We have an order for a hydraulic disc brake for a compact electric bike with 20-inch wheels, 100,000 sets a year, one set per wheel. It has to arrive filled and ready to bolt on. The rider must also be able to leave the brake on while loading: 50 kg of bike and bags on a 1 in 10 slope for a few minutes. And the motor has to cut out before the pads bite. The controller has a 5 V input that we pull low through a two-pin waterproof plug.

It goes on a 22.2 mm handlebar with 32 mm grips. The rotor is 160 x 1.8 mm. The frame has two plain holes for M6 screws, 51 mm apart, 39.9 and 78.1 mm from the rear axle, on a face 14.4 mm from the rotor's middle. Other customers have 74.2 mm post mounts with M6 screws, so the caliper must fit those too. The spokes leave 22 mm inboard of the rotor's middle. The hose run is 1 m. Bike shops stock mineral oil, so use that. 100 N on the lever, 30 mm in from its tip, should give 120 N·m at the wheel. A panic grab of 400 N there must not break anything or make it leak. Small hands need the lever to adjust in to a 90 mm span at that spot, from its front to the far side of the grip. Whole set under 450 g. It lives outdoors, gets hosed down, sees road salt and -10 °C, and nobody should have to top up oil between pad changes.

Aim for 16 euros a set to make. We have a general metal and plastics works with machining, presses, welding, sheet and tube work, moulding and finishing, plus the usual suppliers of castings, forgings, rubber, springs, fasteners and electrical parts.

# The design

**What 100 N and 400 N turn into**

The pads act 71 mm from the axle, which follows from the frame holes and the 160 mm rotor. With an assumed friction of 0.4 on two faces, 120 N·m needs 120 / (2 x 0.4 x 0.071) = 2.1 kN of clamp.

The finger pull has an 84.5 mm arm about the pivot and the pushrod works on a 14.4 mm arm, so the lever multiplies by 5.9. A 10 mm master bore (78.5 mm²) then gives 587 / 78.5 = 7.5 MPa. On a 21 mm caliper piston (346 mm²) that is 2.6 kN, or 147 N·m before losses.

A 400 N grab puts 2.35 kN on the pushrod, enough for 300 bar. I let the master piston bottom first. Its stroke is 7.5 mm: 1.0 mm shuts the port to the reservoir, 2.2 mm closes 0.25 mm at each pad, and 4.3 mm is left. At an assumed 45 bar per millimetre, pressure ends near 200 bar. That is the load case for everything that holds oil. The blade's is a 450 N pull, for some margin.

**Choices that set the layout**

| Question | Taken | Alternative | Why it loses |
|---|---|---|---|
| Master bore | 10 mm | 12 mm | 5.2 MPa, 102 N·m: short of 120 |
| | | 9 mm | needs a 9 mm stroke for the same oil; with the reach wound in, the lever's end runs 4 mm into the grip |
| Caliper | two opposed pistons | one piston, sliding body | slide pins stand in salt and water; a stuck one leaves a pad dragging |
| Caliper body | two screwed halves | one piece | 21 mm bores and their seal grooves would have to be cut through an 11 mm pad gap |
| Hose entry | along the rotor | out of the back | cylinder floor at 14.8 mm plus an 11 mm port is 25.8 mm; the spokes leave 22 |
| Parking | catch with four steps | one notch | see below |
| Cut-off | magnet and potted reed switch | microswitch | its plunger needs a moving seal outdoors |
| Lever housing | die casting | machined forging | reservoir, fork and clamp would all be cut from solid, against a 16 euro target |

**Lever, reach and parking**

The pushrod screws through a barrel that swivels in the blade. Four turns of its 0.7 mm thread move the blade in by 11.6°.

That rules out a single parking notch. At 18.5° it holds the brake with the reach out, but with the reach wound in the piston has moved only 1.7 mm there, and the pads touch at 3.2. At 29° it suits the short reach, but the long one would need about 180 bar. So the catch has steps at 18.5, 22, 25.5 and 29°. Each is undercut, so the blade's load draws it in, and a spring throws the catch out at the next hard pull.

The pivot carries 6.4 times the finger force. Thin bronze bushes, 6 mm outside on a 5 mm pin, leave the blade's eye a 1.9 mm wall where the catch's notch passes it. A light torsion spring keeps the blade from rattling.

The magnet sits in the blade. By the time the pads touch, its centre has come from 12.8 to 8.2 mm from the end of the switch, which slides in its socket to set the trip point. Winding the reach in rests the magnet 8.7 mm away, which could keep the motor off, so the switch must then be set again.

**Oil supply and wear**

A 0.6 mm port opens the line to the reservoir at rest. A 1.5 mm port keeps the piston's waist full. Wear of 1.5 mm on both linings takes 2 x 346 x 1.5 = 1.04 ml; cold oil and a worn rotor bring that to about 1.3 ml. A rubber diaphragm with a rolling fold follows the oil down. The fold gives about 1.15 ml; past that the rubber has to stretch. Its skirt stands on the reservoir's floor, so the collar cannot slide down past the air slot in the filler boss.

**Caliper and mount**

At 200 bar each piston pushes with 6.9 kN. The 3.5 mm cylinder floor, taken as a clamped plate, sees 0.75 x 20 x 10.5² / 3.5² = 135 MPa. That is too close to the yield of a porous casting, so the halves are forged and aged. The bridge screws stand to one side of the pistons and are pried; I estimate 10 kN each. M5 screws at 6 N·m would clamp 6 / (0.2 x 5) = 6 kN each and could let the joint open, so they are M6, class 10.9, at 13 N·m: 13 / (0.2 x 6) = 10.8 kN each.

Phenolic pistons keep pad heat from the seals and the oil. Each square seal flexes into a 0.4 mm chamfer and draws its piston back. The pad plates bear on the pocket's walls, and slotted holes keep the drag off the pad pin.

The caliper's own ears are at 74.2 mm, for post mounts. A separate adapter carries the 51 mm holes. Slots in the ears give 1 mm each way to centre on the rotor.

**How 100,000 sets are made**

| Pieces | Material | Process and what it asks |
|---|---|---|
| Master body, clamp cap, cover | aluminium A380 | die-cast, painted; body and cover are drilled, the cap's holes are cored; the body is also milled and bored and its pores sealed with resin; draft |
| Blade, caliper halves, adapter | aluminium 6061-T6 | forged, aged, machined, painted; 3° draft, stock on seats |
| Master piston | 6061-T6 | turned |
| Catch | 42CrMo4 | metal-injection moulded, hardened, eye ground |
| Caliper pistons | glass-filled phenolic | moulded, outside turned |
| Linings | friction mix in phenolic resin | pressed onto the plates |
| Pad plates; stop washer; spreader | mild steel; spring steel; stainless 301 | stamped |
| Pins, pushrod, bleed screw | 23MnB4 | cold-headed; threads rolled, pivot and catch pins ground |
| Filler screw, hose nuts | C10C | cold-headed, threads rolled |
| Barrel; bushes; olives and inserts | free-cutting steel; phosphor bronze; brass | turned from bar |
| Cups, seals, diaphragm; boots | nitrile; chloroprene | moulded |
| Piston, return and catch springs | spring steel, stainless 301, stainless 304 | coiled |

Bought: a 1.1 m braided hose rated 400 bar, the switch with lead and plug, magnet, O-rings, clips and screws. Bought steel screws, washers and clips get black zinc flake against salt.

**Putting it together**

1. Seals and pistons go into both caliper halves, then the crossover ring, bridge screws and bleed screw.
2. Pads and spreader drop in from the open side; pad pin, clip and adapter follow.
3. Spring, piston with cups, pushrod, stop washer and circlip go into the master bore.
4. Catch spring, catch and its pin go in, then the blade with bushes, barrel, magnet and return spring.
5. Diaphragm, cover, filler screw, switch and clamp cap follow.
6. Hose fittings are tightened. The set is filled under vacuum, set and pressure-tested.

**Against the brief**

| Target | Verdict |
|---|---|
| 120 N·m from 100 N | to be tested; 147 worked out at friction 0.4, before losses |
| 400 N grab | missed on paper, to be tested after 2 below; the blade's eye should yield locally; the bridge screws clamp 10.8 kN each against an estimated 10, so the joint should stay shut at 200 bar, but with only 8% to spare a screw with more friction could let it open slightly: see 6 below |
| Parking, 50 kg on 1 in 10 | missed for a hot brake, to be tested after 3 below; needs 12 N·m, and the worst setting between steps should keep 19 bar, or 37 N·m, before hot oil cools |
| Cut-off before the pads bite | to be tested; adjustable; the switch closes to pull the 5 V input low |
| 90 mm span | missed: about 94 mm at the finger point |
| Handlebar, frame, post mount, rotor | met: 22.2, 51 and 74.2 mm; frame holes 39.9 and 78.1 mm from the axle, face 14.4 mm from the rotor's middle; 0.25 mm clear each side of the rotor |
| Ready to bolt on | missed: the M6 screws for the frame are not in the set |
| 22 mm to the spokes | met: 19.1 mm, or 20.1 with the caliper slid fully inboard |
| 1 m hose run | met: 1.1 m |
| Mineral oil | met: the seals it wets are nitrile, and the hose is made for it |
| One set per wheel | missed: cover up, the lever suits only the left end of the bar; see 8 below |
| Under 450 g | 400 g as modelled; to be weighed again after 1, 2 and 5 below, which all add to it |
| No topping up between pad changes | missed, to be tested after 1 below; on paper the fold covers 1.5 mm of wear per lining, but not cold oil and a worn rotor as well |
| Salt, hosing, -10 °C | missed on paper: salt soon rusts the steel that is only blackened; to be tested after 7 below; plug is IP65 |
| 16 euros | not costed: quotes have to be added up before release; served by the castings, headed pins and screws, and bought hose and switch |

Known trade-offs and open points:

- Winding the blade in to 90 mm would leave about 2.5 mm between its end and the grip at full stroke.
- The eye sees an estimated 100 MPa at every 100 N pull, just over what this alloy stands for many loads, so it needs the thicker wall in 2 below, then a fatigue test.
- Linings worn to the plate take more oil than the diaphragm's reserve, which must grow as in 1 below.
- Parked pressure falls as hot oil cools, so parking stays open until 3 below is done.
- A full-size frame needs a longer hose at the rear.

**To do next**

The model that follows has none of this yet; all eight hold up its release.

1. Reservoir and fold for 2.0 ml: 2 x 346 x 2.5 = 1.73, plus 0.26 for cold and rotor wear. The lever grows taller; the fold's height and its room in the cover have to be worked out.
2. A 3.5 mm wall at the blade's eye: 100 x 1.9 / 3.5 = 54 MPa per 100 N, 244 at 450 N; the alloy stands about 97 and 275. The catch and the return spring move out; their new places have to be worked out.
3. Closer catch steps, spaced so that a hot brake left to cool still holds 12 N·m. The pressure that it loses has to be worked out first.
4. A fifth reach turn, worth 0.7 / 14.4 x 84.5 = 4 mm, and one more catch step, for which the claw has to be laid out again.
5. Two M6 frame screws, once the buyer gives the tabs' thickness.
6. Bridge screws: the prying and the spread in friction have to be worked out; if 10.8 kN falls short, the screws must grow or move in.
7. Zinc flake on the blackened pieces too, with room for it in fits and threads.
8. A mirrored master body for the right end of the bar, and the fork's mount from the buyer.

design.py (build123d, millimetres) builds the pieces and their assembly, and ends with product, the parts list, where each made piece names the folder of its shop programs. Its other words: bodies: what moves as one, the first standing still; joins: how the copies of a body hold; joints: a tree, each at 0 in the pose drawn; after: joints that move first; holds_by: the pair that keeps a setting, or hand, or load; flexible: thin and springy; stops: copies that meet at the end of a range; loops: pins that close a linkage; followers: pushed along until they touch; springs: their two ends; cables: drawn only; order: each copy with the way it comes from, and how far; show: about six seconds of the product at work; stands: false if it is held, hung or bolted down; mounted: what a wall, door or bench holds; along: threaded on before the wire is fixed; bends: pressed aside as the other moves; part_of: the larger machine; yearly: how many are made in a year; spec: the ratings, loads, sizes and flows of such a product. Part 1 of 2:

FILE: design.py
from functools import cache
from math import acos, atan2, cos, degrees, hypot, radians, sin, sqrt, tan

from build123d import *


DIE_DRAFT, FORGE_DRAFT, STOCK, FORGE_STOCK = 1.5, 3, 0.5, 1
POINT = tan(radians(31))  # depth of a drill's point for each mm of radius
UP, DOWN, OUT, BACK = (0, 0, 1), (0, 0, -1), (0, -1, 0), (0, 1, 0)

# Lever: origin on the pivot, x toward the handlebar, y toward the hose, z toward the cover
BORE_X, BORE_D, HOUSING_D, BULGE_D = 13.5, 10, 16, 22.5
FORK_Z, SLOT_Z, SLOT_X, SLOT_Y, SLOT_R = 9.5, 5, 23.5, 14.5, 4.5
MOUTH_D, CLIP_Y, CLIP_D, CLIP_W, SEAT_Y, BORE_END, BORE_LEAD = 12, 15.9, 12.5, 1.1, 18, 62, 1
BODY_END, PORT_BOSS_D, BORE_CHAMFER = 76.5, 12.5, 0.6
BAR_X, BAR_D, RING_D = 60.5, 22.2, 28.5  # takes a 22.2 mm handlebar
CLAMP_Y, CLAMP_W, CLAMP_GAP, CLAMP_SCREW_Z, CAP_BOSS_H = 1, 16, 1, 16, 8.5
WEB = [(-7.5, 14, 3), (-7.5, -3.5, 4), (-1, -7.5, 5), (7, -6.5, 10), (13, -4, 10), (22, -4.5, 15), (31, -3.9, 30),
       (51, CLAMP_Y - CLAMP_W / 2, 20), (64, CLAMP_Y - CLAMP_W / 2, 0), (64, CLAMP_Y + CLAMP_W / 2, 0), (53, CLAMP_Y + CLAMP_W / 2, 20),
       (37.5, 14, 12), (22, 26, 2), (5, 26, 2)]
FAIRING = [(36.5, 2.5, 9), (38, 4.2, 11.3), (41, 5.8, 14.6), (46, 6.6, 18.5), (52, 6.8, 21.3), (57, 6.8, 22), (62, 6.8, 22)]  # x, half width, height
FAIRING_POCKET_AT, FAIRING_POCKET = (45.5, -1, 12), (6.5, 3.4)  # cores the fairings from behind
UNDER_POCKETS = [((23, 19.3), 10), ((4.5, 19.5), 6)]  # place and depth; they core the web from below
ARM_POCKET = [(15, -50, 0), (50, -50, 0), (50, 5.5, 0), (38, 9, 3), (33, 12.5, 3), (15, 12.5, 0)]
TUB = [(0, 1.5), (12.3, 12), (10, 53), (0, 65.5), (-10, 53), (-12.3, 12)]  # reservoir, about the bore
TUB_WALL, TUB_FLOOR, DECK_Z, SCREW_BOSS_D = 2.9, 8, 14.5, 6.6
COVER_H, COVER_DISH, COVER_SCREWS_Y, FILLER_Y, VENT_Y = 5.5, 0.4, (10.5, 50.5), 24.5, 57.5
GASKET_T, GASKET_INSET, BEAD_H, BEAD_W, GASKET_ROOM, AIR_ROOM = 0.9, 1.7, 1.5, 1, 1.2, 3.1
CEILING = GASKET_ROOM - GASKET_T  # of the oil, above the reservoir's rim
FILLER_BOSS_D, FILLER_BOSS_H, FILLER_SEAT, FILLER_SLOT, COLLAR_H = 9, 3, 3.3, 1.6, 0.8  # the slot lets the air out at the ceiling
COLLAR_D, COLLAR_BORE, COLLAR_LEAD = 11.4, 8, 0.4  # stretched over the filler's boss
SKIRT_H, SKIRT_GAP = DECK_Z + CEILING - TUB_FLOOR - 0.2, 3  # stands on the reservoir's floor and holds the collar above the slot
PIP_D, PIP_H, PIP_PITCH = 1.2, 0.5, 3  # they keep the sunk panel off the oil ports
PANEL_Y, FOLD, FOLD_W, FOLD_H, FOLD_WALL = 38.95, (14.4, 15.7), 2.2, 2.9, 0.7  # the fold lets the panel sink 6 mm and give 1.15 ml; worn pads take 1.03
TIMING_Y, REFILL_Y = 40.4, 35.2  # the fine drill's chuck passes the cover screw's boss
SENSOR_X, SENSOR_Y, SENSOR_D, SENSOR_L, LOCK_Y = 28.5, 5.3, 5, 18, 16  # set to close before the pads touch
PIVOT_D, PIVOT_HEAD_D, PIVOT_HEAD_H = 5, 6.2, 1
PIN_PLAY, EYE_PLAY = 0.04, 0.03  # pins under, and the eyes that turn on them over their nominal size
CATCH_AT, CATCH_PIN_D, CATCH_TAIL = (-2, 10.3), 4, (6, -0.3)
CATCH_HEEL, CLAW_Z, CLAW_ANGLE = SLOT_Y - CATCH_AT[1] - 0.1, (-1.9, 3.8), 230
PARK_STEPS, STEP_ANGLE, STEP_HOOK = (18.5, 22, 25.5, 29), 3.7, 0.05  # degrees of the blade at which the claw's steps hold it, for every reach
CATCH_SPRING_D, CATCH_SPRING_L, CATCH_SPRING_WIRE = 3.6, 12, 0.55  # 2 N at the tab

# Blade and master piston
HUB_Z, EYE_R, BUSH_D, BUSH_FLANGE = 4, 5.1, 6, 0.9  # the bush is thin so that the eye is thick
BARREL_Y, BARREL_D, LOBE_X, MAGNET_Y, MAGNET_D, MAGNET_T = -5, 10, 23, -5.7, 5, 2
HUB = [(-9.5, 1.8, 0.8), (-9.5, -2, 4), (-4, -22, 1), (3, -22, 1), (7.8, -15.4, 6.5), (LOBE_X, -14.8, 7), (LOBE_X, 3, 5.5), (3, 3, 1), (0, 1.8, 1)]
HUB_STEP, HUB_STEP_ANGLE = (-1.2, -8.8), -39
SHANK = [((-7.5, -2), (4, -6), 4.9, 1.5, 1), ((-8.4, -11), (5.7, -14.1), 5.2, 1.5, 1), ((-8.3, -20), (5, -22.7), 5.3, 2, 1),
         ((-8.7, -29), (3.8, -31.2), 5.5, 2.8, 1), ((-10.2, -37), (1, -39.2), 5.8, 4, 1), ((-13.8, -45), (-4.5, -47.8), 6, 5, 1),
         ((-18.7, -53.5), (-10.3, -57.2), 6, 5.3, 1), ((-23.8, -62), (-15.8, -66.3), 6, 5.3, 1), ((-29, -70.5), (-21.2, -75.1), 6, 5.3, 1),
         ((-33.7, -78.5), (-26.3, -83.1), 5.9, 5.2, 1), ((-37.3, -84), (-30.1, -88.9), 5.9, 5, 1.2), ((-41.2, -87.3), (-33.6, -93), 6, 5, 2.2),
         ((-46, -88.6), (-36.8, -96.3), 6.7, 6, 4), ((-52, -90), (-41, -99.5), 7.5, 6.8, 6.5)]  # front, back, half width, and the radii at front and back
BALL_AT, BALL_D = (-48, -96), 17
FLUTE_AT, FLUTE_ANGLE, FLUTE_D, FLUTE_L = (1.7, -42), -31.5, 8, 84
SHOULDER, SHOULDER_FACE, SHOULDER_FLANK, NOTCH_FOOT, EYE_CUT_R = (-8.7, 0.8), -54, -137, (-4.7, -2.8), 4.9  # the catch's steps bear here
GROOVE_W, GROOVE_Z = 2, -2  # round the eye, for the return spring
RETURN_R, RETURN_WIRE, RETURN_PITCH, RETURN_Z, RETURN_PRELOAD = 5.8, 0.8, 0.85, -4.55, 50
RETURN_START, RETURN_WRAP, BLADE_LEG = 119, 826, 7  # degrees at which the coil starts and through which it runs
BODY_LEG, KNEE_ANGLE, KNEE_R = (7.5, 5.9), 26, 2.4  # before and after its knee; its tip bears on the fork's floor
ROD_SLOT_ANGLE, ROD_SLOT_W, ROD_SLOT_D, ROD_SLOT_R = 70, 4.6, 16, 10.6
ROD_TAIL, ROD_BALL_D, ROD_BALL_Y, REACH_TURNS = -6.3, 6, 20, 4
PISTON_D, PISTON_L, PISTON_WAIST, PISTON_NOSE = 9.92, 36.5, 7, 5.5
CUP_GROOVES, CUP_GROOVE_D, CUP_GROOVE_W, SPRING_SEAT, SPRING_SEAT_D = (5.5, 19), 5.5, 2.85, 23.2, 8.5
SPRING_D, SPRING_WIRE, WASHER_D, WASHER_BORE, WASHER_T = 8.4, 0.9, 11.8, 4.6, 1
STROKE, SWING = BORE_END - SEAT_Y - PISTON_L, 30.35

# Hose and its fittings
HOSE_D, HOSE_BORE, PORT_DEPTH, PORT_DRILL, PASSAGE_D = 5, 2.2, 11, 7.2, 2.5
OLIVE_D, OLIVE_L, OLIVE_CONE, NUT_SHANK, NUT_AF, NUT_HEX, BOOT_L = 6.8, 5, 0.7, 10.5, 8, 4, 12  # the nut has 2.1 mm of travel to close the olive
INSERT_L, INSERT_BORE, INSERT_HEAD_D = 8, 1.2, 4.6
COIL = [(-0.5, 108.5, 11), (-9, 123.5, 10), (-23.5, 136.5, 9.5), (-44.5, 143, 9.5), (-65.5, 140.5, 9), (-85.5, 126.5, 8), (-100.5, 103, 7),
        (-108, 77, 6), (-102, 54, 4), (-87.5, 35.5, 3), (-65, 22.5, 3), (-38.5, 16, 3), (-13.5, 21, 3), (6, 35.5, 3), (18, 60.5, 3), (17.5, 87, 4),
        (5, 117.5, 6), (-16.5, 141.5, 8), (-42, 149.5, 9.5), (-66, 147, 9.5), (-90, 133.5, 8), (-108, 109, 7), (-114.5, 79.5, 6), (-110, 53.5, 4),
        (-94.5, 33, 3), (-68.5, 16.5, 3), (-38.5, 10.5, 3), (-9.5, 15.5, 3), (12.5, 33.5, 3), (22, 56.5, 7), (19.5, 78, 14), (8.5, 95.5, 19),
        (-5, 112, 17), (-27.5, 134, 4.5), (-53, 147.5, 3), (-75.5, 149.5, 3), (-92.5, 137, 12), (-100.5, 114.5, 17), (-101.5, 88, 22),
        (-95, 61.5, 26)]
LEAD = [(24, 45, 18), (24.5, 62, 16), (22, 86, 13), (12, 109, 11), (-5, 134, 13), (-27, 156, 9), (-52, 165, 6)]
PLUG_AT, PLUG_ANGLE, PLUG_L, PLUG_D = (-71, 166, 5), 191, 22, 9.5

# Caliper: origin on the piston axis in the rotor's plane, x toward the pad pin, z toward the outer half
HALF_H = 18.3
WAIST = [(-17.3, 0), (-13, -11.5), (-5, -16.8), (2.5, -20.3), (7, -25.5), (13, -29.5), (20.5, -28.2), (23.5, -22), (20.5, -14.5), (17, -7), (16, 0),
         (17.3, 8), (22, 16), (26.5, 24), (25.7, 29.3), (20, 32.3), (11, 31), (3.5, 27.5), (0, 21.5), (-5, 16.8), (-13, 11.5)]
OUTER_CROWN = [(-12.3, 0), (-9.3, -8.3), (-3.5, -13.2), (3, -16.8), (8, -19.5), (13, -22), (18.5, -23), (20.5, -19.3), (17, -13), (13.2, -6.5), (12, 0.5),
               (13.3, 7.5), (18.5, 15.5), (24.5, 23), (24, 28.5), (19.5, 30.7), (12, 28.5), (6, 25), (2.8, 18.3), (-2.7, 13), (-9.2, 8.3)]
INNER_CROWN = [(-12.3, 0), (-9.3, -8.3), (-3.5, -13), (1.5, -15.3), (5, -17), (8.5, -17.5), (12, -17), (13.5, -14), (13.3, -10), (12.3, -5), (12, 0),
               (12.5, 5), (13.5, 10), (15, 15), (14.5, 19), (11.5, 21.5), (7.5, 21.5), (4, 19.5), (1, 16.5), (-3.5, 13), (-9.3, 8.3)]
RIB_CENTRE, RIB_R, RIB_ANGLES, RIB_SIZE, RIB_H = (43, 4.3), 37.5, (167.5, 177, 186.5, 196, 205.5), (9, 5), 0.7
RELIEF_R, RELIEF_Z, RELIEF_Y = 81, 2, 33.5  # room for a 160 x 1.8 mm rotor
POCKET_Y, POCKET_Z, CYLINDER_D, CYLINDER_Z = 15.5, 5.5, 21, 14.8
SEAL_Z, SEAL_GROOVE_W, SEAL_GROOVE_D, SEAL_W, SEAL_T = 7, 2.3, 24, 1.65, 1.8
ROLLBACK = 0.4  # the seal flexes into this chamfer and draws the piston back
SLAVE_D, SLAVE_L, SLAVE_HOLLOW_D, SLAVE_HOLLOW = 20.94, 9.1, 13, 4  # still guided behind its seal when the lining is gone
BRIDGE_SCREWS, BRIDGE_SEAT, BRIDGE_SEAT_D, BRIDGE_SEAT_OPENS = [(9, 22.8), (14.2, -21)], 11, 11, (180, 230)
BLEED_AT, BLEED_SEAT, SPOT_D, SLANT_ANGLE, CROSSOVER_D, CROSSOVER_DEPTHS = (19.8, 25.8), 16, 6.2, 64, 8.6, (9, 6)
RING_ROOM = 0.8  # depth of the recess for a 1 mm O-ring
PORT, PORT_Z, PORT_END = Pos(1.5, 0) * Rot(Z=7), -13, 41  # the hose enters along y of this frame
PAD_PIN_X, PAD_PIN_D, LUG_Z = 18.5, 3, 9
PAD_Z, PLATE_T, LINING_T, PAD_GAP, PAD_WEAR, KEY_HOLES, KEY_D = 5.15, 1.5, 2.5, 0.25, 1.5, [(x, y) for x in (-3.5, 3.5) for y in (-7, 7)], 4
PIN_SLOT = (4.2, PAD_PIN_D + 0.4)  # so that the pocket takes the drag and not the pin
LINING = [(-6.5, -12.7, 3), (6.4, -12.7, 3), (8.6, 0, 20), (6.4, 12.7, 3), (-6.5, 12.7, 3)]
PLATE = [(-9.5, -15.3, 3), (10, -15.3, 2), (10, -4.5, 2), (23, -4.5, 4.4), (23, 4.5, 4.4), (10, 4.5, 2), (10, 15.3, 2), (-9.5, 15.3, 3)]
SPREADER_T, SPREADER_R, SPREADER_X, SPREADER_Z, SPREADER_SPLAY = 0.3, 1.2, 23, 1.65, 4.5  # a vee whose tips press the plates
SPREADER = [(SPREADER_X, 3, 0), (11.5, 3, 1), (11.5, 15, 1), (-4, 15, 0.5), (-4, 13.2, 0.5), (9, 13.2, 0.5)]  # half a side

# Mount: the caliper's frame turned so that the two screws lie along x
MOUNT_ANGLE = -23
MOUNT = Rot(Z=MOUNT_ANGLE)
POST_SPACING, POST_MID, FRAME_SPACING = 74.2, 7.3, 51  # post mount at the caliper, international standard at the frame
POSTS_Y = (POST_MID - POST_SPACING / 2, POST_MID + POST_SPACING / 2)
MOUNT_X, EAR_T, EAR_R, EAR_SLOT, SEAT_D = -6.2, 7, 6, (8, 6.4), 15
SEATS_Y, EAR_ROOTS = (POSTS_Y[0] - 0.8, POSTS_Y[1] + 0.8), (-9, 27)
FRAME_MID, FRAME_ANGLE, ADAPTER_T = (-22, 4.1), 84.5, 10
FRAME_Z = 14.4  # from the frame's tabs to the middle of a 1.8 mm rotor, international standard
MOUNT_Z = FRAME_Z - ADAPTER_T / 2
AXLE_NEAR, AXLE_FAR = 39.9, 78.1  # from the rear wheel's axle to the frame holes, international standard
ADAPTER = [(-4.9, 52, 1.5), (-15.7, 52.5, 1.5), (-17.2, 39.8, 10), (-24.8, 32.6, 6), (-30.2, -22.3, 6), (-19.7, -35.5, 5), (-4.9, -36.5, 1.5), (-4.9, -24.5, 1.5),
           (-16.7, -21.5, 3), (-18.7, -16.5, 3), (-24.2, -13, 4), (-19.7, 22, 2.5), (-12.7, 25, 3), (-11, 31, 6), (-4.9, 40.4, 2)]

LEVER = Location((0, 0, 14.5), (-2, -13, 6))
CALIPER = Location((-87, -26, 24.8), (11.5, -16, -6.5))


def polar(radius, angle, centre=(0, 0)):
    return (centre[0] + radius * cos(radians(angle)), centre[1] + radius * sin(radians(angle)))


def aim(at, along):
    return Plane(at, z_dir=along).location


def point(frame, *xyz):
    return list((frame * Pos(*xyz)).position)


def way(frame, *xyz):
    return list((frame * Pos(*xyz)).position - frame.position)


def outline(corners):
    """A face through corners (x, y, radius)."""
    with BuildSketch() as sketch:
        with BuildLine():
            FilletPolyline(*[c[:2] for c in corners], radius=[c[2] for c in corners], close=True)
        make_face()
    face = sketch.face()
    return face if face.normal_at().Z > 0 else -face


def drafted(sketch, height, angle, both=False):
    """The sketch raised along z (lowered, if height is negative), with walls that lean in."""
    with BuildPart() as part:
        extrude(sketch, abs(height), dir=UP)
        draft(part.faces().filter_by(lambda f: abs(f.normal_at().Z) < 0.01), Plane.XY, angle)
        if both or height < 0:
            mirror(about=Plane.XY, mode=Mode.ADD if both else Mode.REPLACE)
    return part.part


def turned(profile):
    """A solid of revolution about z from (radius, z) points."""
    with BuildPart() as part:
        with BuildSketch(Plane.XZ):
            Polygon(*profile, align=None)
        revolve(axis=Axis.Z)
    return part.part


def rod(at, along, d, length, end_d=None):
    return aim(at, along) * turned([(0, 0), (d / 2, 0), ((end_d or d) / 2, length), (0, length)])


def drilled(at, along, d, depth, tap=0, tap_depth=0, countersink=0, ream=0, pitch=None):
    """What a drill takes out; a thread stands at its major diameter."""
    r = (ream or d) / 2
    wall = [(countersink / 2, 0), (r, countersink / 2 - r)] if countersink else [(r, 0)]
    if tap:
        wall = [(tap / 2, 0), (tap / 2, tap_depth), (r, tap_depth)]
    return aim(at, along) * turned([(0, -0.5), (wall[0][0], -0.5), *wall, (r, depth), (0, depth + r * POINT)])


def hose_port(at, along, passage):
    """M8 x 0.75 for a 5 mm brake hose; a 90 degree seat closes the olive on it"""
    return [dict(at=at, along=along, d=PORT_DRILL, depth=PORT_DEPTH, tap=8, pitch=0.75, tap_depth=PORT_DEPTH - 1.5),
            dict(at=tuple(Vector(at) + Vector(along) * PORT_DEPTH), along=along, d=PASSAGE_D, depth=passage, countersink=PORT_DRILL)]


# ---------------------------------------------------------------- lever

def tub(inset, radius):
    with BuildSketch() as sketch:
        Polygon(*TUB, align=None)
        if inset:
            offset(amount=-inset, kind=Kind.INTERSECTION)
        nose, *corners = sketch.vertices().sort_by(Axis.Y)
        fillet([nose, *corners[:2]], 7 - inset)
        fillet(sketch.vertices().sort_by(Axis.Y)[-3:], radius)
    return sketch.sketch


def tub_room(from_y):
    """Inside of the reservoir, round the bosses of the cover screws."""
    with BuildSketch() as sketch:
        add(tub(TUB_WALL, 1.5))
        with Locations((0, from_y)):
            Rectangle(30, 60, align=(Align.CENTER, Align.MAX), mode=Mode.SUBTRACT)
        with Locations(*[(0, y) for y in COVER_SCREWS_Y]):
            Circle(SCREW_BOSS_D / 2, mode=Mode.SUBTRACT)
        fillet(sketch.vertices().group_by(Axis.Y)[0], 1.2)
    return sketch.sketch


def body_cores():
    """The three slides of the body's die: fork and bore, handlebar seat, hose port."""
    with BuildPart() as fork:
        with BuildSketch(Plane.XZ.offset(STOCK - SLOT_Y)):
            with Locations((SLOT_X - 1, 0)):
                RectangleRounded(40, 2 * (SLOT_Z - 0.7), 3.5, align=(Align.MAX, Align.CENTER))
        extrude(amount=50, taper=-1)
        with BuildPart() as arm:
            with BuildSketch(Plane.XZ.offset(-SLOT_Y)):
                with Locations((32.3, 0)):
                    RectangleRounded(26.5, 8.6, 1.5)  # the blade's lobe swings in it
            extrude(amount=50, taper=-2)
            extrude(outline(ARM_POCKET), 10, both=True, mode=Mode.INTERSECT)
            fillet([e for e in arm.edges() if e.bounding_box().min.Y > 4], 0.8)
        add(rod((BORE_X, SEAT_Y - STOCK, 0), OUT, MOUTH_D - 1.6, 25, MOUTH_D - 0.4))
        add(rod((BORE_X, BORE_END - STOCK, 0), OUT, BORE_D - 2.3, 45, BORE_D - 0.4))
    with BuildPart() as seat:
        with Locations((BAR_X, CLAMP_Y, 0)):
            Cylinder(BAR_D / 2, CLAMP_W + 6, rotation=(90, 0, 0))
            with Locations((-CLAMP_GAP / 2, 0, 0)):
                Box(40, CLAMP_W + 6, 48, align=(Align.MIN, Align.CENTER, Align.CENTER))
        for z in (-CLAMP_SCREW_Z, CLAMP_SCREW_Z):
            add(rod((BAR_X, CLAMP_Y, z), (-1, 0, 0), 3.8, 10, 3))
    with BuildPart() as port:
        with BuildSketch(Plane.XZ.offset(-FAIRING_POCKET_AT[1])):
            with Locations(FAIRING_POCKET_AT[::2]):
                RectangleRounded(*FAIRING_POCKET, 1.5)
        extrude(amount=-10, taper=-3)
        fillet(port.edges().group_by(Axis.Y)[0], 0.8)
        extrude(port.faces().sort_by(Axis.Y)[-1], BODY_END + 10)
        mirror(about=Plane.XY)
        with Locations((BAR_X / 2, BODY_END + 10, 0)):
            Box(BAR_X, 20, RING_D)
        add(rod((BORE_X, BODY_END, 0), OUT, PORT_DRILL - 0.7, PORT_DEPTH - STOCK, PORT_DRILL - 1.8))
    return fork.part, seat.part, port.part


def fairing_section(x, half, height):
    y, neck = CLAMP_Y + max(0, 54 - x) / 5, half - height * tan(radians(2))
    side = [(neck, -height, 0.92 * neck), (half, 0, 0), (neck, height, 0.92 * neck)]
    return Plane.YZ.offset(x) * outline([(y + hand * u, hand * z, r) for hand in (1, -1) for u, z, r in side])

@cache
def body_casting():
    plan = Pos(BORE_X, 0) * tub(0, 2.5)
    with BuildSketch(Plane.XZ) as side:
        Rectangle(2 * BAR_X, 2 * FORK_Z)
        with Locations((BORE_X, 0)):
            Circle(BULGE_D / 2)
        with Locations((BAR_X, 0)):
            Circle(RING_D / 2)
        fillet(side.vertices().filter_by(lambda v: 0 < v.X < BAR_X and abs(v.Y) > 1), 6)
    reservoir = drafted(plan, DECK_Z + STOCK, DIE_DRAFT)
    with BuildPart() as foot:
        extrude(side.sketch, 70, both=True)
        add(reservoir)
        fillet(foot.edges(Select.NEW), 2)
        extrude(offset(outline(WEB), -1.2, mode=Mode.PRIVATE), DECK_Z, mode=Mode.INTERSECT)
    with BuildPart() as part:
        add(drafted(outline(WEB), RING_D / 2 + 1, DIE_DRAFT, both=True))
        extrude(side.sketch, 40, both=True, mode=Mode.INTERSECT)
        walls = part.faces().filter_by(lambda f: abs(f.normal_at().Z) < 0.05)
        fillet([e for f in walls for e in f.edges() if e.bounding_box().min.Z * e.bounding_box().max.Z > 25 and e.center().X < 63], 0.8)
        add(foot.part)
        add(reservoir)
        loft([fairing_section(*section) for section in FAIRING])  # no blend at its root
        loft([plan, Pos(BORE_X, 0, 1 - HOUSING_D / 2) * tub(6, 1.5)], ruled=True)  # underside
        add(aim((BORE_X, 20, 0), BACK) * turned([(0, 0), (HOUSING_D / 2, 0), (HOUSING_D / 2, BORE_END - 19), (PORT_BOSS_D / 2, BORE_END - 13),
                                                 (PORT_BOSS_D / 2, BODY_END - 20), (0, BODY_END - 20)]))
        room = Pos(BORE_X, 0, DECK_Z + STOCK) * drafted(tub_room(COVER_SCREWS_Y[0] + 1), TUB_FLOOR - DECK_Z - STOCK, 3)
        add(room.fillet(0.7, room.edges().group_by(Axis.Z)[0]), mode=Mode.SUBTRACT)
        add(body_cores(), mode=Mode.SUBTRACT)
        for at, depth in UNDER_POCKETS:
            add(rod((*at, depth - FORK_Z), DOWN, 3.2, depth + 1, 4.2), mode=Mode.SUBTRACT)
    return part.part


BODY_HOLES = [
    *[dict(at=(BORE_X, y, DECK_Z), along=DOWN, d=2.5, depth=depth + 0.8, tap=3, tap_depth=depth) for y, depth in zip(COVER_SCREWS_Y, (10.5, 5.9))],
    *[dict(at=(BAR_X - CLAMP_GAP / 2, CLAMP_Y, z), along=(-1, 0, 0), d=4.2, depth=10.5, tap=5, tap_depth=9) for z in (-CLAMP_SCREW_Z, CLAMP_SCREW_Z)],
    *hose_port((BORE_X, BODY_END, 0), OUT, 5),
    dict(at=(SENSOR_X, 12.5, 0), along=BACK, d=SENSOR_D + 0.1, depth=13),
    dict(at=(SENSOR_X, LOCK_Y, -FORK_Z), along=UP, d=2.5, depth=FORK_Z + 0.5, tap=3, tap_depth=FORK_Z - 1),
    dict(at=(CATCH_AT[0] + CATCH_TAIL[0], SLOT_Y, 0), along=BACK, d=CATCH_SPRING_D + 0.3, depth=CATCH_AT[1] + CATCH_TAIL[1] + CATCH_SPRING_L - SLOT_Y),
    dict(at=(*CATCH_AT, FORK_Z), along=DOWN, d=CATCH_PIN_D - 0.2, ream=CATCH_PIN_D, depth=2 * FORK_Z + 1),
]
OIL_PORTS = [dict(at=(BORE_X, y, TUB_FLOOR), along=DOWN, d=d, depth=4) for y, d in [(TIMING_Y, 0.6), (REFILL_Y, 1.5)]]


def make_master_body():
    with BuildPart() as part:
        add(body_casting())
        with Locations((BORE_X, 0, DECK_Z)):
            Box(30, 140, 2, align=(Align.CENTER, Align.CENTER, Align.MIN), mode=Mode.SUBTRACT)
        with BuildSketch(Plane.XZ.offset(-SLOT_Y)):
            with Locations((SLOT_X, 0)):
                RectangleRounded(40, 2 * SLOT_Z, SLOT_R, align=(Align.MAX, Align.CENTER))
        extrude(amount=30, mode=Mode.SUBTRACT)
        for d, start, end in [(MOUTH_D, -10, SEAT_Y), (CLIP_D, CLIP_Y, CLIP_Y + CLIP_W), (BORE_D, 0, BORE_END - BORE_LEAD), (BORE_D - 0.2, 0, BORE_END)]:
            add(rod((BORE_X, start, 0), BACK, d, end - start), mode=Mode.SUBTRACT)
        add(rod((BORE_X, SEAT_Y, 0), BACK, BORE_D + 2 * BORE_CHAMFER, BORE_CHAMFER * sqrt(3), BORE_D), mode=Mode.SUBTRACT)  # leads the cups in
        Cylinder(PIVOT_D / 2, 2 * FORK_Z + 1, mode=Mode.SUBTRACT)
        add(rod((0, 0, FORK_Z - PIVOT_HEAD_H), UP, PIVOT_HEAD_D + 0.2, 3), mode=Mode.SUBTRACT)
        for hole in OIL_PORTS + BODY_HOLES:
            add(drilled(**hole), mode=Mode.SUBTRACT)
    return part.part


CAP_CORES = [rod((x, 0, CLAMP_GAP / 2), UP, 6.2, CAP_BOSS_H, 5.3) for x in (-CLAMP_SCREW_Z, CLAMP_SCREW_Z)]


def make_clamp_cap():
    """Origin on the handlebar's axis, z away from the lever, x along the pivot."""
    with BuildPart() as part:
        with BuildSketch(Plane.XY.offset(CLAMP_GAP / 2)):
            Rectangle(2 * RING_D, CLAMP_W)
        extrude(amount=RING_D / 2, taper=DIE_DRAFT)
        Cylinder(RING_D / 2, CLAMP_W + 2, rotation=(90, 0, 0), mode=Mode.INTERSECT)
        fillet(part.edges().filter_by(GeomType.LINE, reverse=True), 0.8)
        with BuildPart() as bosses:
            with BuildSketch(Plane.XY.offset(CLAMP_GAP / 2)):
                RectangleRounded(2 * FAIRING[-1][2], 2 * FAIRING[-1][1] - 0.6, 5.5)
            extrude(amount=CAP_BOSS_H, taper=DIE_DRAFT)
            fillet(bosses.edges().group_by(Axis.Z)[-1], 0.8)
        Cylinder(BAR_D / 2, CLAMP_W + 2, rotation=(90, 0, 0), mode=Mode.SUBTRACT)
        add(CAP_CORES, mode=Mode.SUBTRACT)
    return part.part


COVER_HOLES = [
    dict(at=(0, COVER_SCREWS_Y[0], COVER_H - COVER_DISH), along=DOWN, d=3.3, depth=COVER_H, countersink=6.8),
    dict(at=(0, COVER_SCREWS_Y[1], COVER_H), along=DOWN, d=3.3, depth=COVER_H, countersink=6.8),
    dict(at=(0, FILLER_Y, FILLER_SEAT - RING_ROOM), along=DOWN, d=4.2, depth=9, tap=5, tap_depth=7.5),
    dict(at=(0, VENT_Y, COVER_H), along=DOWN, d=0.8, depth=2.5),
]


def cover_casting():
    """Origin over the bore, on the reservoir's rim."""
    with BuildPart() as part:
        add(drafted(tub(0.4, 2.1), COVER_H, 5))
        chamfer(part.edges().group_by(Axis.Z)[-1], 0.4)
        with BuildPart(mode=Mode.SUBTRACT):
            with BuildSketch(Plane.XY.offset(COVER_H)):
                with Locations((0, FILLER_Y - 0.5)):
                    SlotOverall(19, 16, rotation=90)
                with Locations((0, COVER_SCREWS_Y[0] + 2)):
                    SlotOverall(12, 8, rotation=90)
            extrude(amount=-COVER_DISH)
            split(bisect_by=Plane((0, FILLER_Y + 4, COVER_H)).rotated((3, 0, 0)))
        extrude(tub(GASKET_INSET - 0.2, 1.5), GASKET_ROOM, mode=Mode.SUBTRACT)
        air = Pos(0, 0, GASKET_ROOM) * drafted(tub_room(FILLER_Y + 6.2), AIR_ROOM, 5)
        add(air.fillet(0.6, air.edges().group_by(Axis.Z)[-1]), mode=Mode.SUBTRACT)
        add(rod((0, FILLER_Y, GASKET_ROOM), UP, FILLER_BOSS_D + 4, COLLAR_H + 0.1), mode=Mode.SUBTRACT)  # for the diaphragm's collar
        add(rod((0, FILLER_Y, FILLER_SEAT), DOWN, FILLER_BOSS_D + 0.1, FILLER_SEAT + FILLER_BOSS_H, FILLER_BOSS_D - 0.3))
        with BuildSketch(Plane.XY.offset(CEILING)):
            with Locations((0, FILLER_Y)):
                Rectangle(FILLER_BOSS_D + 1, FILLER_SLOT)  # in line with the gaps in the diaphragm's skirt
        extrude(amount=-CEILING - FILLER_BOSS_H, taper=-3, mode=Mode.SUBTRACT)
        add(rod((0, FILLER_Y, FILLER_SEAT), UP, 10.4, 3, 10.9), mode=Mode.SUBTRACT)
        add(rod((0, FILLER_Y, FILLER_SEAT), DOWN, 3.8, FILLER_SEAT - CEILING, 3.4), mode=Mode.SUBTRACT)
        add(rod((0, FILLER_Y, FILLER_SEAT), DOWN, 7.4, RING_ROOM, 7.3), mode=Mode.SUBTRACT)
    return part.part


def make_cover():
    with BuildPart() as part:
        add(cover_casting())
        for hole in COVER_HOLES:
            add(drilled(**hole), mode=Mode.SUBTRACT)
    return part.part


def make_diaphragm():  # moulded as it lies on a full reservoir, with its fold standing up in the cover
    with BuildPart() as part:
        extrude(tub(GASKET_INSET, 1.5), -GASKET_T)
        with BuildSketch():
            add(tub(GASKET_INSET, 1.5))
            add(tub(GASKET_INSET + BEAD_W, 0.5), mode=Mode.SUBTRACT)
            with Locations(*[(0, y) for y in COVER_SCREWS_Y]):
                Circle(1.6 + BEAD_W)
        extrude(amount=BEAD_H, dir=DOWN)
        for wall, mode in [(0, Mode.ADD), (FOLD_WALL, Mode.SUBTRACT)]:
            with BuildPart(mode=mode) as fold:
                with BuildSketch(Plane((0, PANEL_Y, -GASKET_T))):
                    for inset, side in [(wall, Mode.ADD), (FOLD_W - wall, Mode.SUBTRACT)]:
                        RectangleRounded(FOLD[0] - 2 * inset, FOLD[1] - 2 * inset, 4 - inset, mode=side)
                extrude(amount=GASKET_T + FOLD_H - wall)
                fillet(fold.edges().group_by(Axis.Z)[-1], FOLD_W / 2 - wall - 0.05)
        with BuildSketch(Plane((0, PANEL_Y, -GASKET_T))):
            with GridLocations(PIP_PITCH, PIP_PITCH, 2, 4):
                Circle(PIP_D / 2)
        extrude(amount=-PIP_H)
        with BuildSketch(Plane((0, FILLER_Y, -GASKET_T))):
            Circle(COLLAR_D / 2)
            Circle(FILLER_BOSS_D / 2, mode=Mode.SUBTRACT)
            Rectangle(COLLAR_D + 1, SKIRT_GAP, mode=Mode.SUBTRACT)
        extrude(amount=-SKIRT_H)
        add(rod((0, FILLER_Y, 0), UP, COLLAR_D, COLLAR_H))
        add(rod((0, FILLER_Y, COLLAR_H), DOWN, COLLAR_BORE, 2), mode=Mode.SUBTRACT)
        add(rod((0, FILLER_Y, COLLAR_H), DOWN, COLLAR_BORE + 2 * COLLAR_LEAD, COLLAR_LEAD, COLLAR_BORE), mode=Mode.SUBTRACT)
        for y in COVER_SCREWS_Y:
            add(rod((0, y, 0), DOWN, 3.2, 2), mode=Mode.SUBTRACT)
    return part.part


@cache
def blade_forging():
    with BuildPart() as part:
        with BuildSketch(mode=Mode.PRIVATE) as hub:
            add(outline(HUB))
            Circle(EYE_R)
        add(drafted(hub.sketch, HUB_Z + FORGE_STOCK, FORGE_DRAFT, both=True))
        for front, back, half, r0, r1 in SHANK:
            across = Vector(back) - Vector(front)
            deep, lean = across.length, half * tan(radians(FORGE_DRAFT + 1))
            with BuildSketch(Plane(front, x_dir=across, z_dir=across.cross(Vector(UP)))):
                add(outline([(0, 0, 0), (lean, -half, r0), (deep - lean, -half, r1), (deep, 0, 0), (deep - lean, half, r1), (lean, half, r0)]))
        loft()
        with Locations(BALL_AT):
            Sphere(BALL_D / 2, rotation=(0, 0, 60))
        fillet(part.edges(Select.NEW), 3)
    return part.part


BLADE_HOLES = [
    dict(at=(BORE_X - 1, BARREL_Y - 11, 0), along=BACK, d=4.4, depth=7.5),  # for the key that sets the reach
    dict(at=(LOBE_X, MAGNET_Y, 0), along=(-1, 0, 0), d=MAGNET_D + 0.1, depth=MAGNET_T),
]
NOTCH = [(*polar(3, SHOULDER_FLANK, SHOULDER), 0), (*SHOULDER, 0), (*polar(1.3, SHOULDER_FACE, SHOULDER), 1.05), (*NOTCH_FOOT, 1.05),
         (*polar(EYE_CUT_R / cos(radians(30)), 154), EYE_CUT_R), (0, EYE_CUT_R / sin(radians(124)), 0), (-11, 6, 0)]
LEG_SIDE = Rot(Z=RETURN_START + RETURN_WRAP)  # the return spring leaves its coil along y of this frame
LEG_GROOVE = [point(LEG_SIDE, *p)[:2] for p in [(EYE_CUT_R + GROOVE_W / 2, 0), (RETURN_R + (RETURN_WIRE - GROOVE_W) / 2, BLADE_LEG)]]


def make_blade():
    with BuildPart() as part:
        add(blade_forging())
        with Locations(*[Pos(*HUB_STEP, z) * Rot(Z=HUB_STEP_ANGLE) for z in (-HUB_Z - 2, HUB_Z + 2)]):
            Box(70, 35, 4, align=(Align.CENTER, Align.MIN, Align.CENTER), mode=Mode.SUBTRACT)
        with BuildSketch():
            Circle(BUSH_D / 2)
            with Locations((BORE_X, BARREL_Y)):
                Circle(BARREL_D / 2)
            add(outline(NOTCH))
        extrude(amount=HUB_Z + 1, both=True, mode=Mode.SUBTRACT)
        with BuildSketch(Plane.XY.offset(GROOVE_Z)):
            Circle(EYE_CUT_R + GROOVE_W)
            SlotArc(Edge.make_line(*LEG_GROOVE), GROOVE_W)
            Circle(EYE_CUT_R, mode=Mode.SUBTRACT)
        extrude(amount=-HUB_Z, mode=Mode.SUBTRACT)
        with Locations(polar(ROD_SLOT_R, ROD_SLOT_ANGLE, (BORE_X, BARREL_Y))):
            Cylinder(ROD_SLOT_D / 2, ROD_SLOT_W, mode=Mode.SUBTRACT)
        flute = rod((0, 0, -FLUTE_D / 2), UP, FLUTE_D, FLUTE_L)
        add(aim(FLUTE_AT, polar(1, FLUTE_ANGLE - 90)) * flute.fillet(FLUTE_D / 2 - 0.01, flute.edges().sort_by(Axis.Z)[:1]), mode=Mode.SUBTRACT)
        for hole in BLADE_HOLES:
            add(drilled(**hole), mode=Mode.SUBTRACT)
    return part.part


def shoulder(angle):
    """Distance and direction from the catch's pin to the shoulder, with the blade pulled by angle."""
    x, y, _ = point(Pos(CATCH_AT).inverse() * Rot(Z=angle), *SHOULDER)
    return hypot(x, y), degrees(atan2(y, x)) % 360


def catch_swing(step, angle):
    """How far the catch turns until the shoulder stands in the corner of that step."""
    return round(shoulder(angle)[1] - CLAW_ANGLE + step * STEP_ANGLE, 1)


CATCH_EYE = CATCH_PIN_D + EYE_PLAY


def catch_moulding():
    """Origin on its pin. Each step of the claw is undercut, so that the blade's load draws it in; the heel stops it on the fork's floor."""
    back = [(-2, CATCH_HEEL, 0.5), (-6, CATCH_HEEL, 2), (-10.3, 0.7, 8), (-15, -5.5, 10), (-22.5, -9.5, 0.6), (-21.7, -11.4, 0.6), (-13.7, -7, 10)]
    radii = [shoulder(angle)[0] for angle in PARK_STEPS]
    steps = [(*polar(r, CLAW_ANGLE - k * STEP_ANGLE), 0) for n, land in enumerate(radii) for r, k in [(land + STEP_HOOK, n), (land, n + 1)]]
    stop = [(*polar(radii[-1] + 0.7, CLAW_ANGLE - k * STEP_ANGLE), r) for k, r in [(len(radii), 0), (len(radii) + 1, 0.4)]]
    throat = [(-1, -3.1, 2), (-9, -4.6, 5.3), (*polar(radii[0] - 0.3, CLAW_ANGLE), 0)]
    tail = [(2, CATCH_TAIL[1], 0.5), (CATCH_TAIL[0] + 1.2, CATCH_TAIL[1], 0.5), (CATCH_TAIL[0] + 1.2, -1.5, 0.5), (2.5, -2.3, 3)]
    with BuildPart() as part:
        with BuildSketch(Plane.XY.offset(CLAW_Z[0])):
            add(outline([*tail, *throat, *steps, *stop, (-12.2, -6, 0.5), (-12.7, -3.5, 0), (-6, 3, 0), (-3, 2.5, 0)]))
        extrude(amount=CLAW_Z[1] - CLAW_Z[0])
        with BuildSketch(mode=Mode.PRIVATE) as tab:
            add(outline([*back, (-8.8, -0.4, 6), (-4.5, 1.5, 2), (0, 0, 0)]))
            Circle(3.3)
        add(drafted(tab.sketch, SLOT_Z - 0.2, 1, both=True))
        Cylinder(CATCH_PIN_D / 2 - 0.1, 2 * SLOT_Z, mode=Mode.SUBTRACT)
    return part.part


def make_catch():
    with BuildPart() as part:
        add(catch_moulding())
        Cylinder(CATCH_EYE / 2, 2 * SLOT_Z, mode=Mode.SUBTRACT)
    return part.part


def return_spring_path():
    """From the tip on the fork's floor to the tip in the blade's groove."""
    with BuildLine() as path:
        coil = Helix(RETURN_PITCH, RETURN_PITCH * RETURN_WRAP / 360, RETURN_R)
        Line(coil @ 1, coil @ 1 + Vector(polar(BLADE_LEG, RETURN_WRAP + 90)))
        leg = Line(coil @ 0, (RETURN_R, -BODY_LEG[0]))
        knee = JernArc(leg @ 1, leg % 1, KNEE_R, KNEE_ANGLE)
        Line(knee @ 1, knee @ 1 + (knee % 1) * BODY_LEG[1])
    return Pos(0, 0, RETURN_Z) * Rot(Z=RETURN_START) * path.wire()


RETURN_TIPS = sorted([return_spring_path() @ end for end in (0, 1)], key=lambda tip: tip.Z)


def make_return_spring():  # drawn as it sits
    path = return_spring_path()
    with BuildPart() as part:
        with BuildSketch(Plane(path @ 0, z_dir=path % 0)):
            Circle(RETURN_WIRE / 2)
        sweep(path=path)
    return part.part


def chamfered(d, z0, z1, c=0.3):
    return [(d / 2 - c, z0), (d / 2, z0 + c), (d / 2, z1 - c), (d / 2 - c, z1)]


def headed(profile, groove=None, socket=None):
    """A headed pin or screw: z = 0 under the head, with a clip's groove (d, from, to) or a hexagon socket (across flats, from, to)."""
    with BuildPart() as part:
        add(turned(profile))
        if groove:
            with BuildSketch(Plane.XY.offset(groove[1])):
                Circle(5)
                Circle(groove[0] / 2, mode=Mode.SUBTRACT)
            extrude(amount=groove[2] - groove[1], mode=Mode.SUBTRACT)
        if socket:
            with BuildSketch(Plane.XY.offset(socket[1])):
                RegularPolygon(socket[0] / 2, 6, major_radius=False)
            extrude(amount=socket[2] - socket[1], mode=Mode.SUBTRACT)
    return part.part


def flat_head(d, height, chamfer=0.3):
    return [(d / 2, 0), (d / 2, height - chamfer), (d / 2 - chamfer, height), (0, height)]


def pin_profile(d, length, head):
    return [(0, -length), (d / 2 - 0.3, -length), (d / 2, 0.3 - length), (d / 2, 0), *head]


def screw_profile(d, pitch, start, end, head):
    """Above the thread the neck stays at the blank's size."""
    neck = (d - 0.65 * pitch) / 2
    return [(0, start), (neck - 0.3, start), (d / 2, start + 0.6), (d / 2, end), (neck, end), (neck, 0), *head]


PIVOT_GRIP = 2 * FORK_Z - PIVOT_HEAD_H + 0.3
PIVOT_PIN = dict(profile=pin_profile(PIVOT_D - PIN_PLAY, PIVOT_GRIP + 2.2, flat_head(PIVOT_HEAD_D, PIVOT_HEAD_H)),
                 groove=(4, -PIVOT_GRIP - 0.75, -PIVOT_GRIP))
CATCH_GRIP = 2 * FORK_Z + 0.3
CATCH_PIN = dict(profile=pin_profile(CATCH_PIN_D - PIN_PLAY, CATCH_GRIP + 2, [(2.6 * cos(radians(a)), 1.5 * sin(radians(a))) for a in range(0, 90, 15)] + [(0, 1.5)]),
                 groove=(3.2, -CATCH_GRIP - 0.65, -CATCH_GRIP))
PAD_GRIP = 2 * LUG_Z + 0.3
PAD_PIN = dict(profile=pin_profile(PAD_PIN_D, PAD_GRIP + 2, flat_head(5.5, 3)), groove=(2.3, -PAD_GRIP - 0.65, -PAD_GRIP), socket=(2.5, 3, 1.2))
PAD_PIN_THREAD, FILLER_THREAD, BLEED_THREAD = (3, 0.5, -PAD_GRIP - 2, -14), (5, 0.8, -6.3, -0.8), (4, 0.7, -5.5, -0.7)  # d, pitch, from, to
FILLER_SCREW = dict(profile=screw_profile(*FILLER_THREAD, flat_head(10, 1.8)), socket=(2.5, 1.8, -0.2))
BLEED_SCREW = dict(profile=screw_profile(*BLEED_THREAD, flat_head(7, 2.6)), socket=(2.5, 2.6, 0.6))
ROD_L = ROD_BALL_Y - ROD_TAIL
ROD_THREAD, ROD_NECK = (4, 0.7, -ROD_L, 14 - ROD_L), 4 - 0.65 * 0.7
PUSHROD = dict(profile=screw_profile(*ROD_THREAD, [(0, 0)]), socket=(2, -ROD_L, 2 - ROD_L))
ROD_HOLES = [dict(at=(0, 0, -ROD_L), along=UP, d=2, depth=2.8)]


def make_pivot_pin():
    return headed(**PIVOT_PIN)

def make_catch_pin():
    return headed(**CATCH_PIN)


def make_pad_pin():
    return headed(**PAD_PIN)


def make_filler_screw():
    return headed(**FILLER_SCREW)


def make_bleed_screw():
    return headed(**BLEED_SCREW)


def make_pushrod():  # origin in the ball
    with BuildPart() as part:
        add(headed(**PUSHROD))
        Sphere(ROD_BALL_D / 2)
        add(drilled(**ROD_HOLES[0]), mode=Mode.SUBTRACT)
    return part.part


BUSH_BORE, BUSH_SEAT_D, BUSH_L = PIVOT_D + EYE_PLAY, BUSH_D - 0.03, BUSH_FLANGE + HUB_Z - 0.2
BUSH = [(4.7, 0), (4.7, BUSH_FLANGE), (BUSH_SEAT_D / 2, BUSH_FLANGE), *chamfered(BUSH_SEAT_D, 0, BUSH_L, 0.2)[2:]]


def make_bush():  # a slip fit, shut in by the fork and the pin
    return turned([(BUSH_BORE / 2, 0), *BUSH, (BUSH_BORE / 2, BUSH_L)])


BARREL = chamfered(BARREL_D - 0.06, -HUB_Z, HUB_Z)
BARREL_HOLES = [dict(at=(0, BARREL_D / 2, 0), along=OUT, d=3.3, depth=BARREL_D + 3, tap=4, tap_depth=BARREL_D + 1.5)]


def make_barrel():
    with BuildPart() as part:
        add(turned([(0, -HUB_Z), *BARREL, (0, HUB_Z)]))
        add(drilled(**BARREL_HOLES[0]), mode=Mode.SUBTRACT)
    return part.part


SOCKET_D = ROD_BALL_D + 0.2
SOCKET_Z = ROD_BALL_Y - SEAT_Y - (SOCKET_D - ROD_BALL_D) / 2  # centre of the spherical seat
PISTON_GROOVES = [(CUP_GROOVE_D, CUP_GROOVES[0], CUP_GROOVES[0] + CUP_GROOVE_W), (SPRING_SEAT_D, CUP_GROOVES[0] + CUP_GROOVE_W, CUP_GROOVES[0] + 4.2),
                  (PISTON_WAIST, CUP_GROOVES[0] + 4.2, CUP_GROOVES[1] - 1.5), (CUP_GROOVE_D, CUP_GROOVES[1], CUP_GROOVES[1] + CUP_GROOVE_W),
                  (SPRING_SEAT_D, CUP_GROOVES[1] + CUP_GROOVE_W, SPRING_SEAT), (PISTON_NOSE, SPRING_SEAT, PISTON_L)]  # diameter, from, to


def make_master_piston():
    with BuildPart() as part:
        add(turned([(0, 0), *chamfered(PISTON_D, 0, PISTON_L)[:2], (PISTON_D / 2, PISTON_L), (0, PISTON_L)]))
        for d, start, end in PISTON_GROOVES:
            add(turned([(d / 2, start), (BORE_D, start), (BORE_D, end), (d / 2, end)]), mode=Mode.SUBTRACT)
        Cylinder(SOCKET_D / 2, 2 * SOCKET_Z, mode=Mode.SUBTRACT)
        with Locations((0, 0, SOCKET_Z)):
            Sphere(SOCKET_D / 2, mode=Mode.SUBTRACT)
    return part.part


def make_cup():  # lips drawn free
    return turned([(2.7, 0), (4.9, 0), (5.3, 2.7), (4.5, 2.7), (4.1, 1.4), (3.6, 1.4), (3.3, 2.7), (2.5, 2.7)])


def ring(d, bore, height):
    return turned([(bore / 2, 0), (d / 2, 0), (d / 2, height), (bore / 2, height)])


def make_piston_spring():
    return ring(SPRING_D, SPRING_D - 2 * SPRING_WIRE, BORE_END - SEAT_Y - SPRING_SEAT)


def make_catch_spring():
    return ring(CATCH_SPRING_D, CATCH_SPRING_D - 2 * CATCH_SPRING_WIRE, CATCH_SPRING_L)


def make_stop_washer():
    return ring(WASHER_D, WASHER_BORE, WASHER_T)


# ---------------------------------------------------------------- hose fittings: z points out of the port, 0 where its wall ends

OLIVE = chamfered(OLIVE_D, 0, OLIVE_L, OLIVE_CONE)
OLIVE_Z = (OLIVE_D - PORT_DRILL) / 2 - OLIVE_CONE
NUT_Z = OLIVE_Z + OLIVE_L - 0.5
INSERT_Z = (INSERT_HEAD_D - PORT_DRILL) / 2
INSERT_HEAD = 0.8
HOSE_Z = INSERT_Z + INSERT_HEAD
BARB_D, BARB_GROOVE, BARBS = HOSE_BORE + 0.1, (2, 0.8), (3, 5.5)
NUT_THREAD, NUT_NECK, NUT_BORE = (8, 0.75, 0, NUT_SHANK - 1), 8 - 0.65 * 0.75, HOSE_D + 0.1
NUT_MOUTH = [(OLIVE[0][0] + 0.5, 0), (NUT_BORE / 2, OLIVE[0][0] + 0.5 - NUT_BORE / 2)]
INSERT = [(INSERT_HEAD_D / 2, 0), (INSERT_HEAD_D / 2, INSERT_HEAD), (BARB_D / 2, INSERT_HEAD), (BARB_D / 2, INSERT_L - 0.6), (BARB_D / 2 - 0.15, INSERT_L)]


def make_olive():  # drawn before the nut closes it on the hose
    return turned([(NUT_BORE / 2, 0), *OLIVE, (NUT_BORE / 2, OLIVE_L)])


def make_insert():
    with BuildPart() as part:
        add(turned([(INSERT_BORE / 2, 0), *INSERT, (INSERT_BORE / 2, INSERT_L)]))
        for z in BARBS:
            add(Pos(0, 0, z) * ring(4, *BARB_GROOVE), mode=Mode.SUBTRACT)
    return part.part


def make_hose_nut():
    with BuildPart() as part:
        add(Pos(0, 0, NUT_SHANK) * turned(screw_profile(*NUT_THREAD[:2], -NUT_SHANK, NUT_THREAD[3] - NUT_SHANK, [(0, 0)])))
        with BuildSketch(Plane.XY.offset(NUT_SHANK)):
            RegularPolygon(NUT_AF / 2, 6, major_radius=False)
        extrude(amount=NUT_HEX)
        add(turned([(0, 0), *NUT_MOUTH, (NUT_BORE / 2, 20), (0, 20)]), mode=Mode.SUBTRACT)
    return part.part


NUT_PROUD = NUT_Z + NUT_SHANK + NUT_HEX - PORT_DEPTH
BOOT_ROOM = [(4.35, 0), (4.35, NUT_PROUD + 0.5), (3, NUT_PROUD + 2), (HOSE_D / 2 - 0.35, BOOT_L - 1.5), (HOSE_D / 2 - 0.35, BOOT_L)]


def make_boot():
    return turned([(5.7, 0), (5.4, NUT_PROUD + 1), (4.7, BOOT_L - 0.8), (4, BOOT_L), *BOOT_ROOM[::-1]])


# ---------------------------------------------------------------- caliper

FRAME_HOLES = [polar(r, FRAME_ANGLE, FRAME_MID) for r in (-FRAME_SPACING / 2, FRAME_SPACING / 2)]
AXLE_ANGLE = FRAME_ANGLE + degrees(acos((AXLE_NEAR ** 2 + FRAME_SPACING ** 2 - AXLE_FAR ** 2) / (2 * AXLE_NEAR * FRAME_SPACING)))
ROTOR_AT = point(MOUNT, *polar(AXLE_NEAR, AXLE_ANGLE, FRAME_HOLES[0]))[:2]


def pillow(crown, side):
    """A half's body: from the waist at the joint face it rounds over into the flat crown."""
    with BuildPart() as part:
        for rise in (0, 0.3, 0.6, 0.82, 0.95, 1):
            blend = 0.3 * rise + 0.7 * (1 - sqrt(1 - (0.98 * rise) ** 2)) / 0.8
            with BuildSketch(Plane.XY.offset(side * (rise * (HALF_H + FORGE_STOCK) - FORGE_STOCK))):
                with BuildLine():
                    points = [Vector(w) + (Vector(c) - Vector(w)) * blend for w, c in zip(WAIST, crown)]
                    add(Edge.make_spline(points, periodic=True, parameters=list(range(len(points) + 1))))
                make_face()
        loft()
        with BuildPart() as lug:
            with BuildSketch(Plane.XY.offset(-side * FORGE_STOCK)):
                with Locations((PAD_PIN_X - 3, 0)):
                    SlotOverall(15, 9)
            extrude(amount=side * (LUG_Z + FORGE_STOCK), taper=FORGE_DRAFT)
            fillet(lug.edges().group_by(Axis.Z)[-1 if side > 0 else 0], 1)
        fillet([e for e in part.edges(Select.NEW) if side * e.center().Z > 0], 2)
    return part.part


def beam(frame, x, y0, y1, width, side, height, radius, rounded=Axis.Y):
    """A drafted bar that stands on the parting; its top edges along one axis are rounded."""
    with BuildSketch() as plan:
        Rectangle(width, abs(y1 - y0))
    bar = drafted(plan.sketch, side * (height + FORGE_STOCK), FORGE_DRAFT)
    top = bar.edges().group_by(Axis.Z)[-1 if side > 0 else 0].filter_by(rounded)
    return frame * Pos(x, (y0 + y1) / 2, -side * FORGE_STOCK) * bar.fillet(radius, top)


@cache
def outer_forging():
    with BuildPart() as part:
        add(pillow(OUTER_CROWN, 1))
        for y, root in zip(POSTS_Y, EAR_ROOTS):
            add(beam(MOUNT, MOUNT_X + EAR_T / 2, y, root, EAR_T + 1.2, 1, MOUNT_Z + EAR_R - 0.5, 0.8))
            add(beam(MOUNT, MOUNT_X + EAR_T / 2, y - EAR_R - 0.6, y + EAR_R + 0.6, EAR_T + 3.6, 1, MOUNT_Z + EAR_R, EAR_R, Axis.X))
        for angle in RIB_ANGLES:
            with BuildPart() as rib:
                with BuildSketch(Plane.XY.offset(HALF_H - 3)):
                    with Locations(polar(RIB_R, angle, RIB_CENTRE)):
                        RectangleRounded(RIB_SIZE[0] + 0.6, RIB_SIZE[1] + 0.6, 1.4, rotation=(angle - 172) * 0.6)
                extrude(amount=3 + RIB_H, taper=6)
                fillet(rib.edges().group_by(Axis.Z)[-1], 0.4)
    return part.part


@cache
def inner_forging():
    with BuildPart() as part:
        add(pillow(INNER_CROWN, -1))
        add(beam(PORT, 0, 6, PORT_END + 0.7, 13.6, -1, 6.1 - PORT_Z, 5.6))  # hose boss
        for at in BRIDGE_SCREWS:
            with BuildPart() as boss:
                add(rod((*at, -4), DOWN, 11.8, 11, 10.6))
                fillet(boss.edges().group_by(Axis.Z)[0], 1.5)
    return part.part
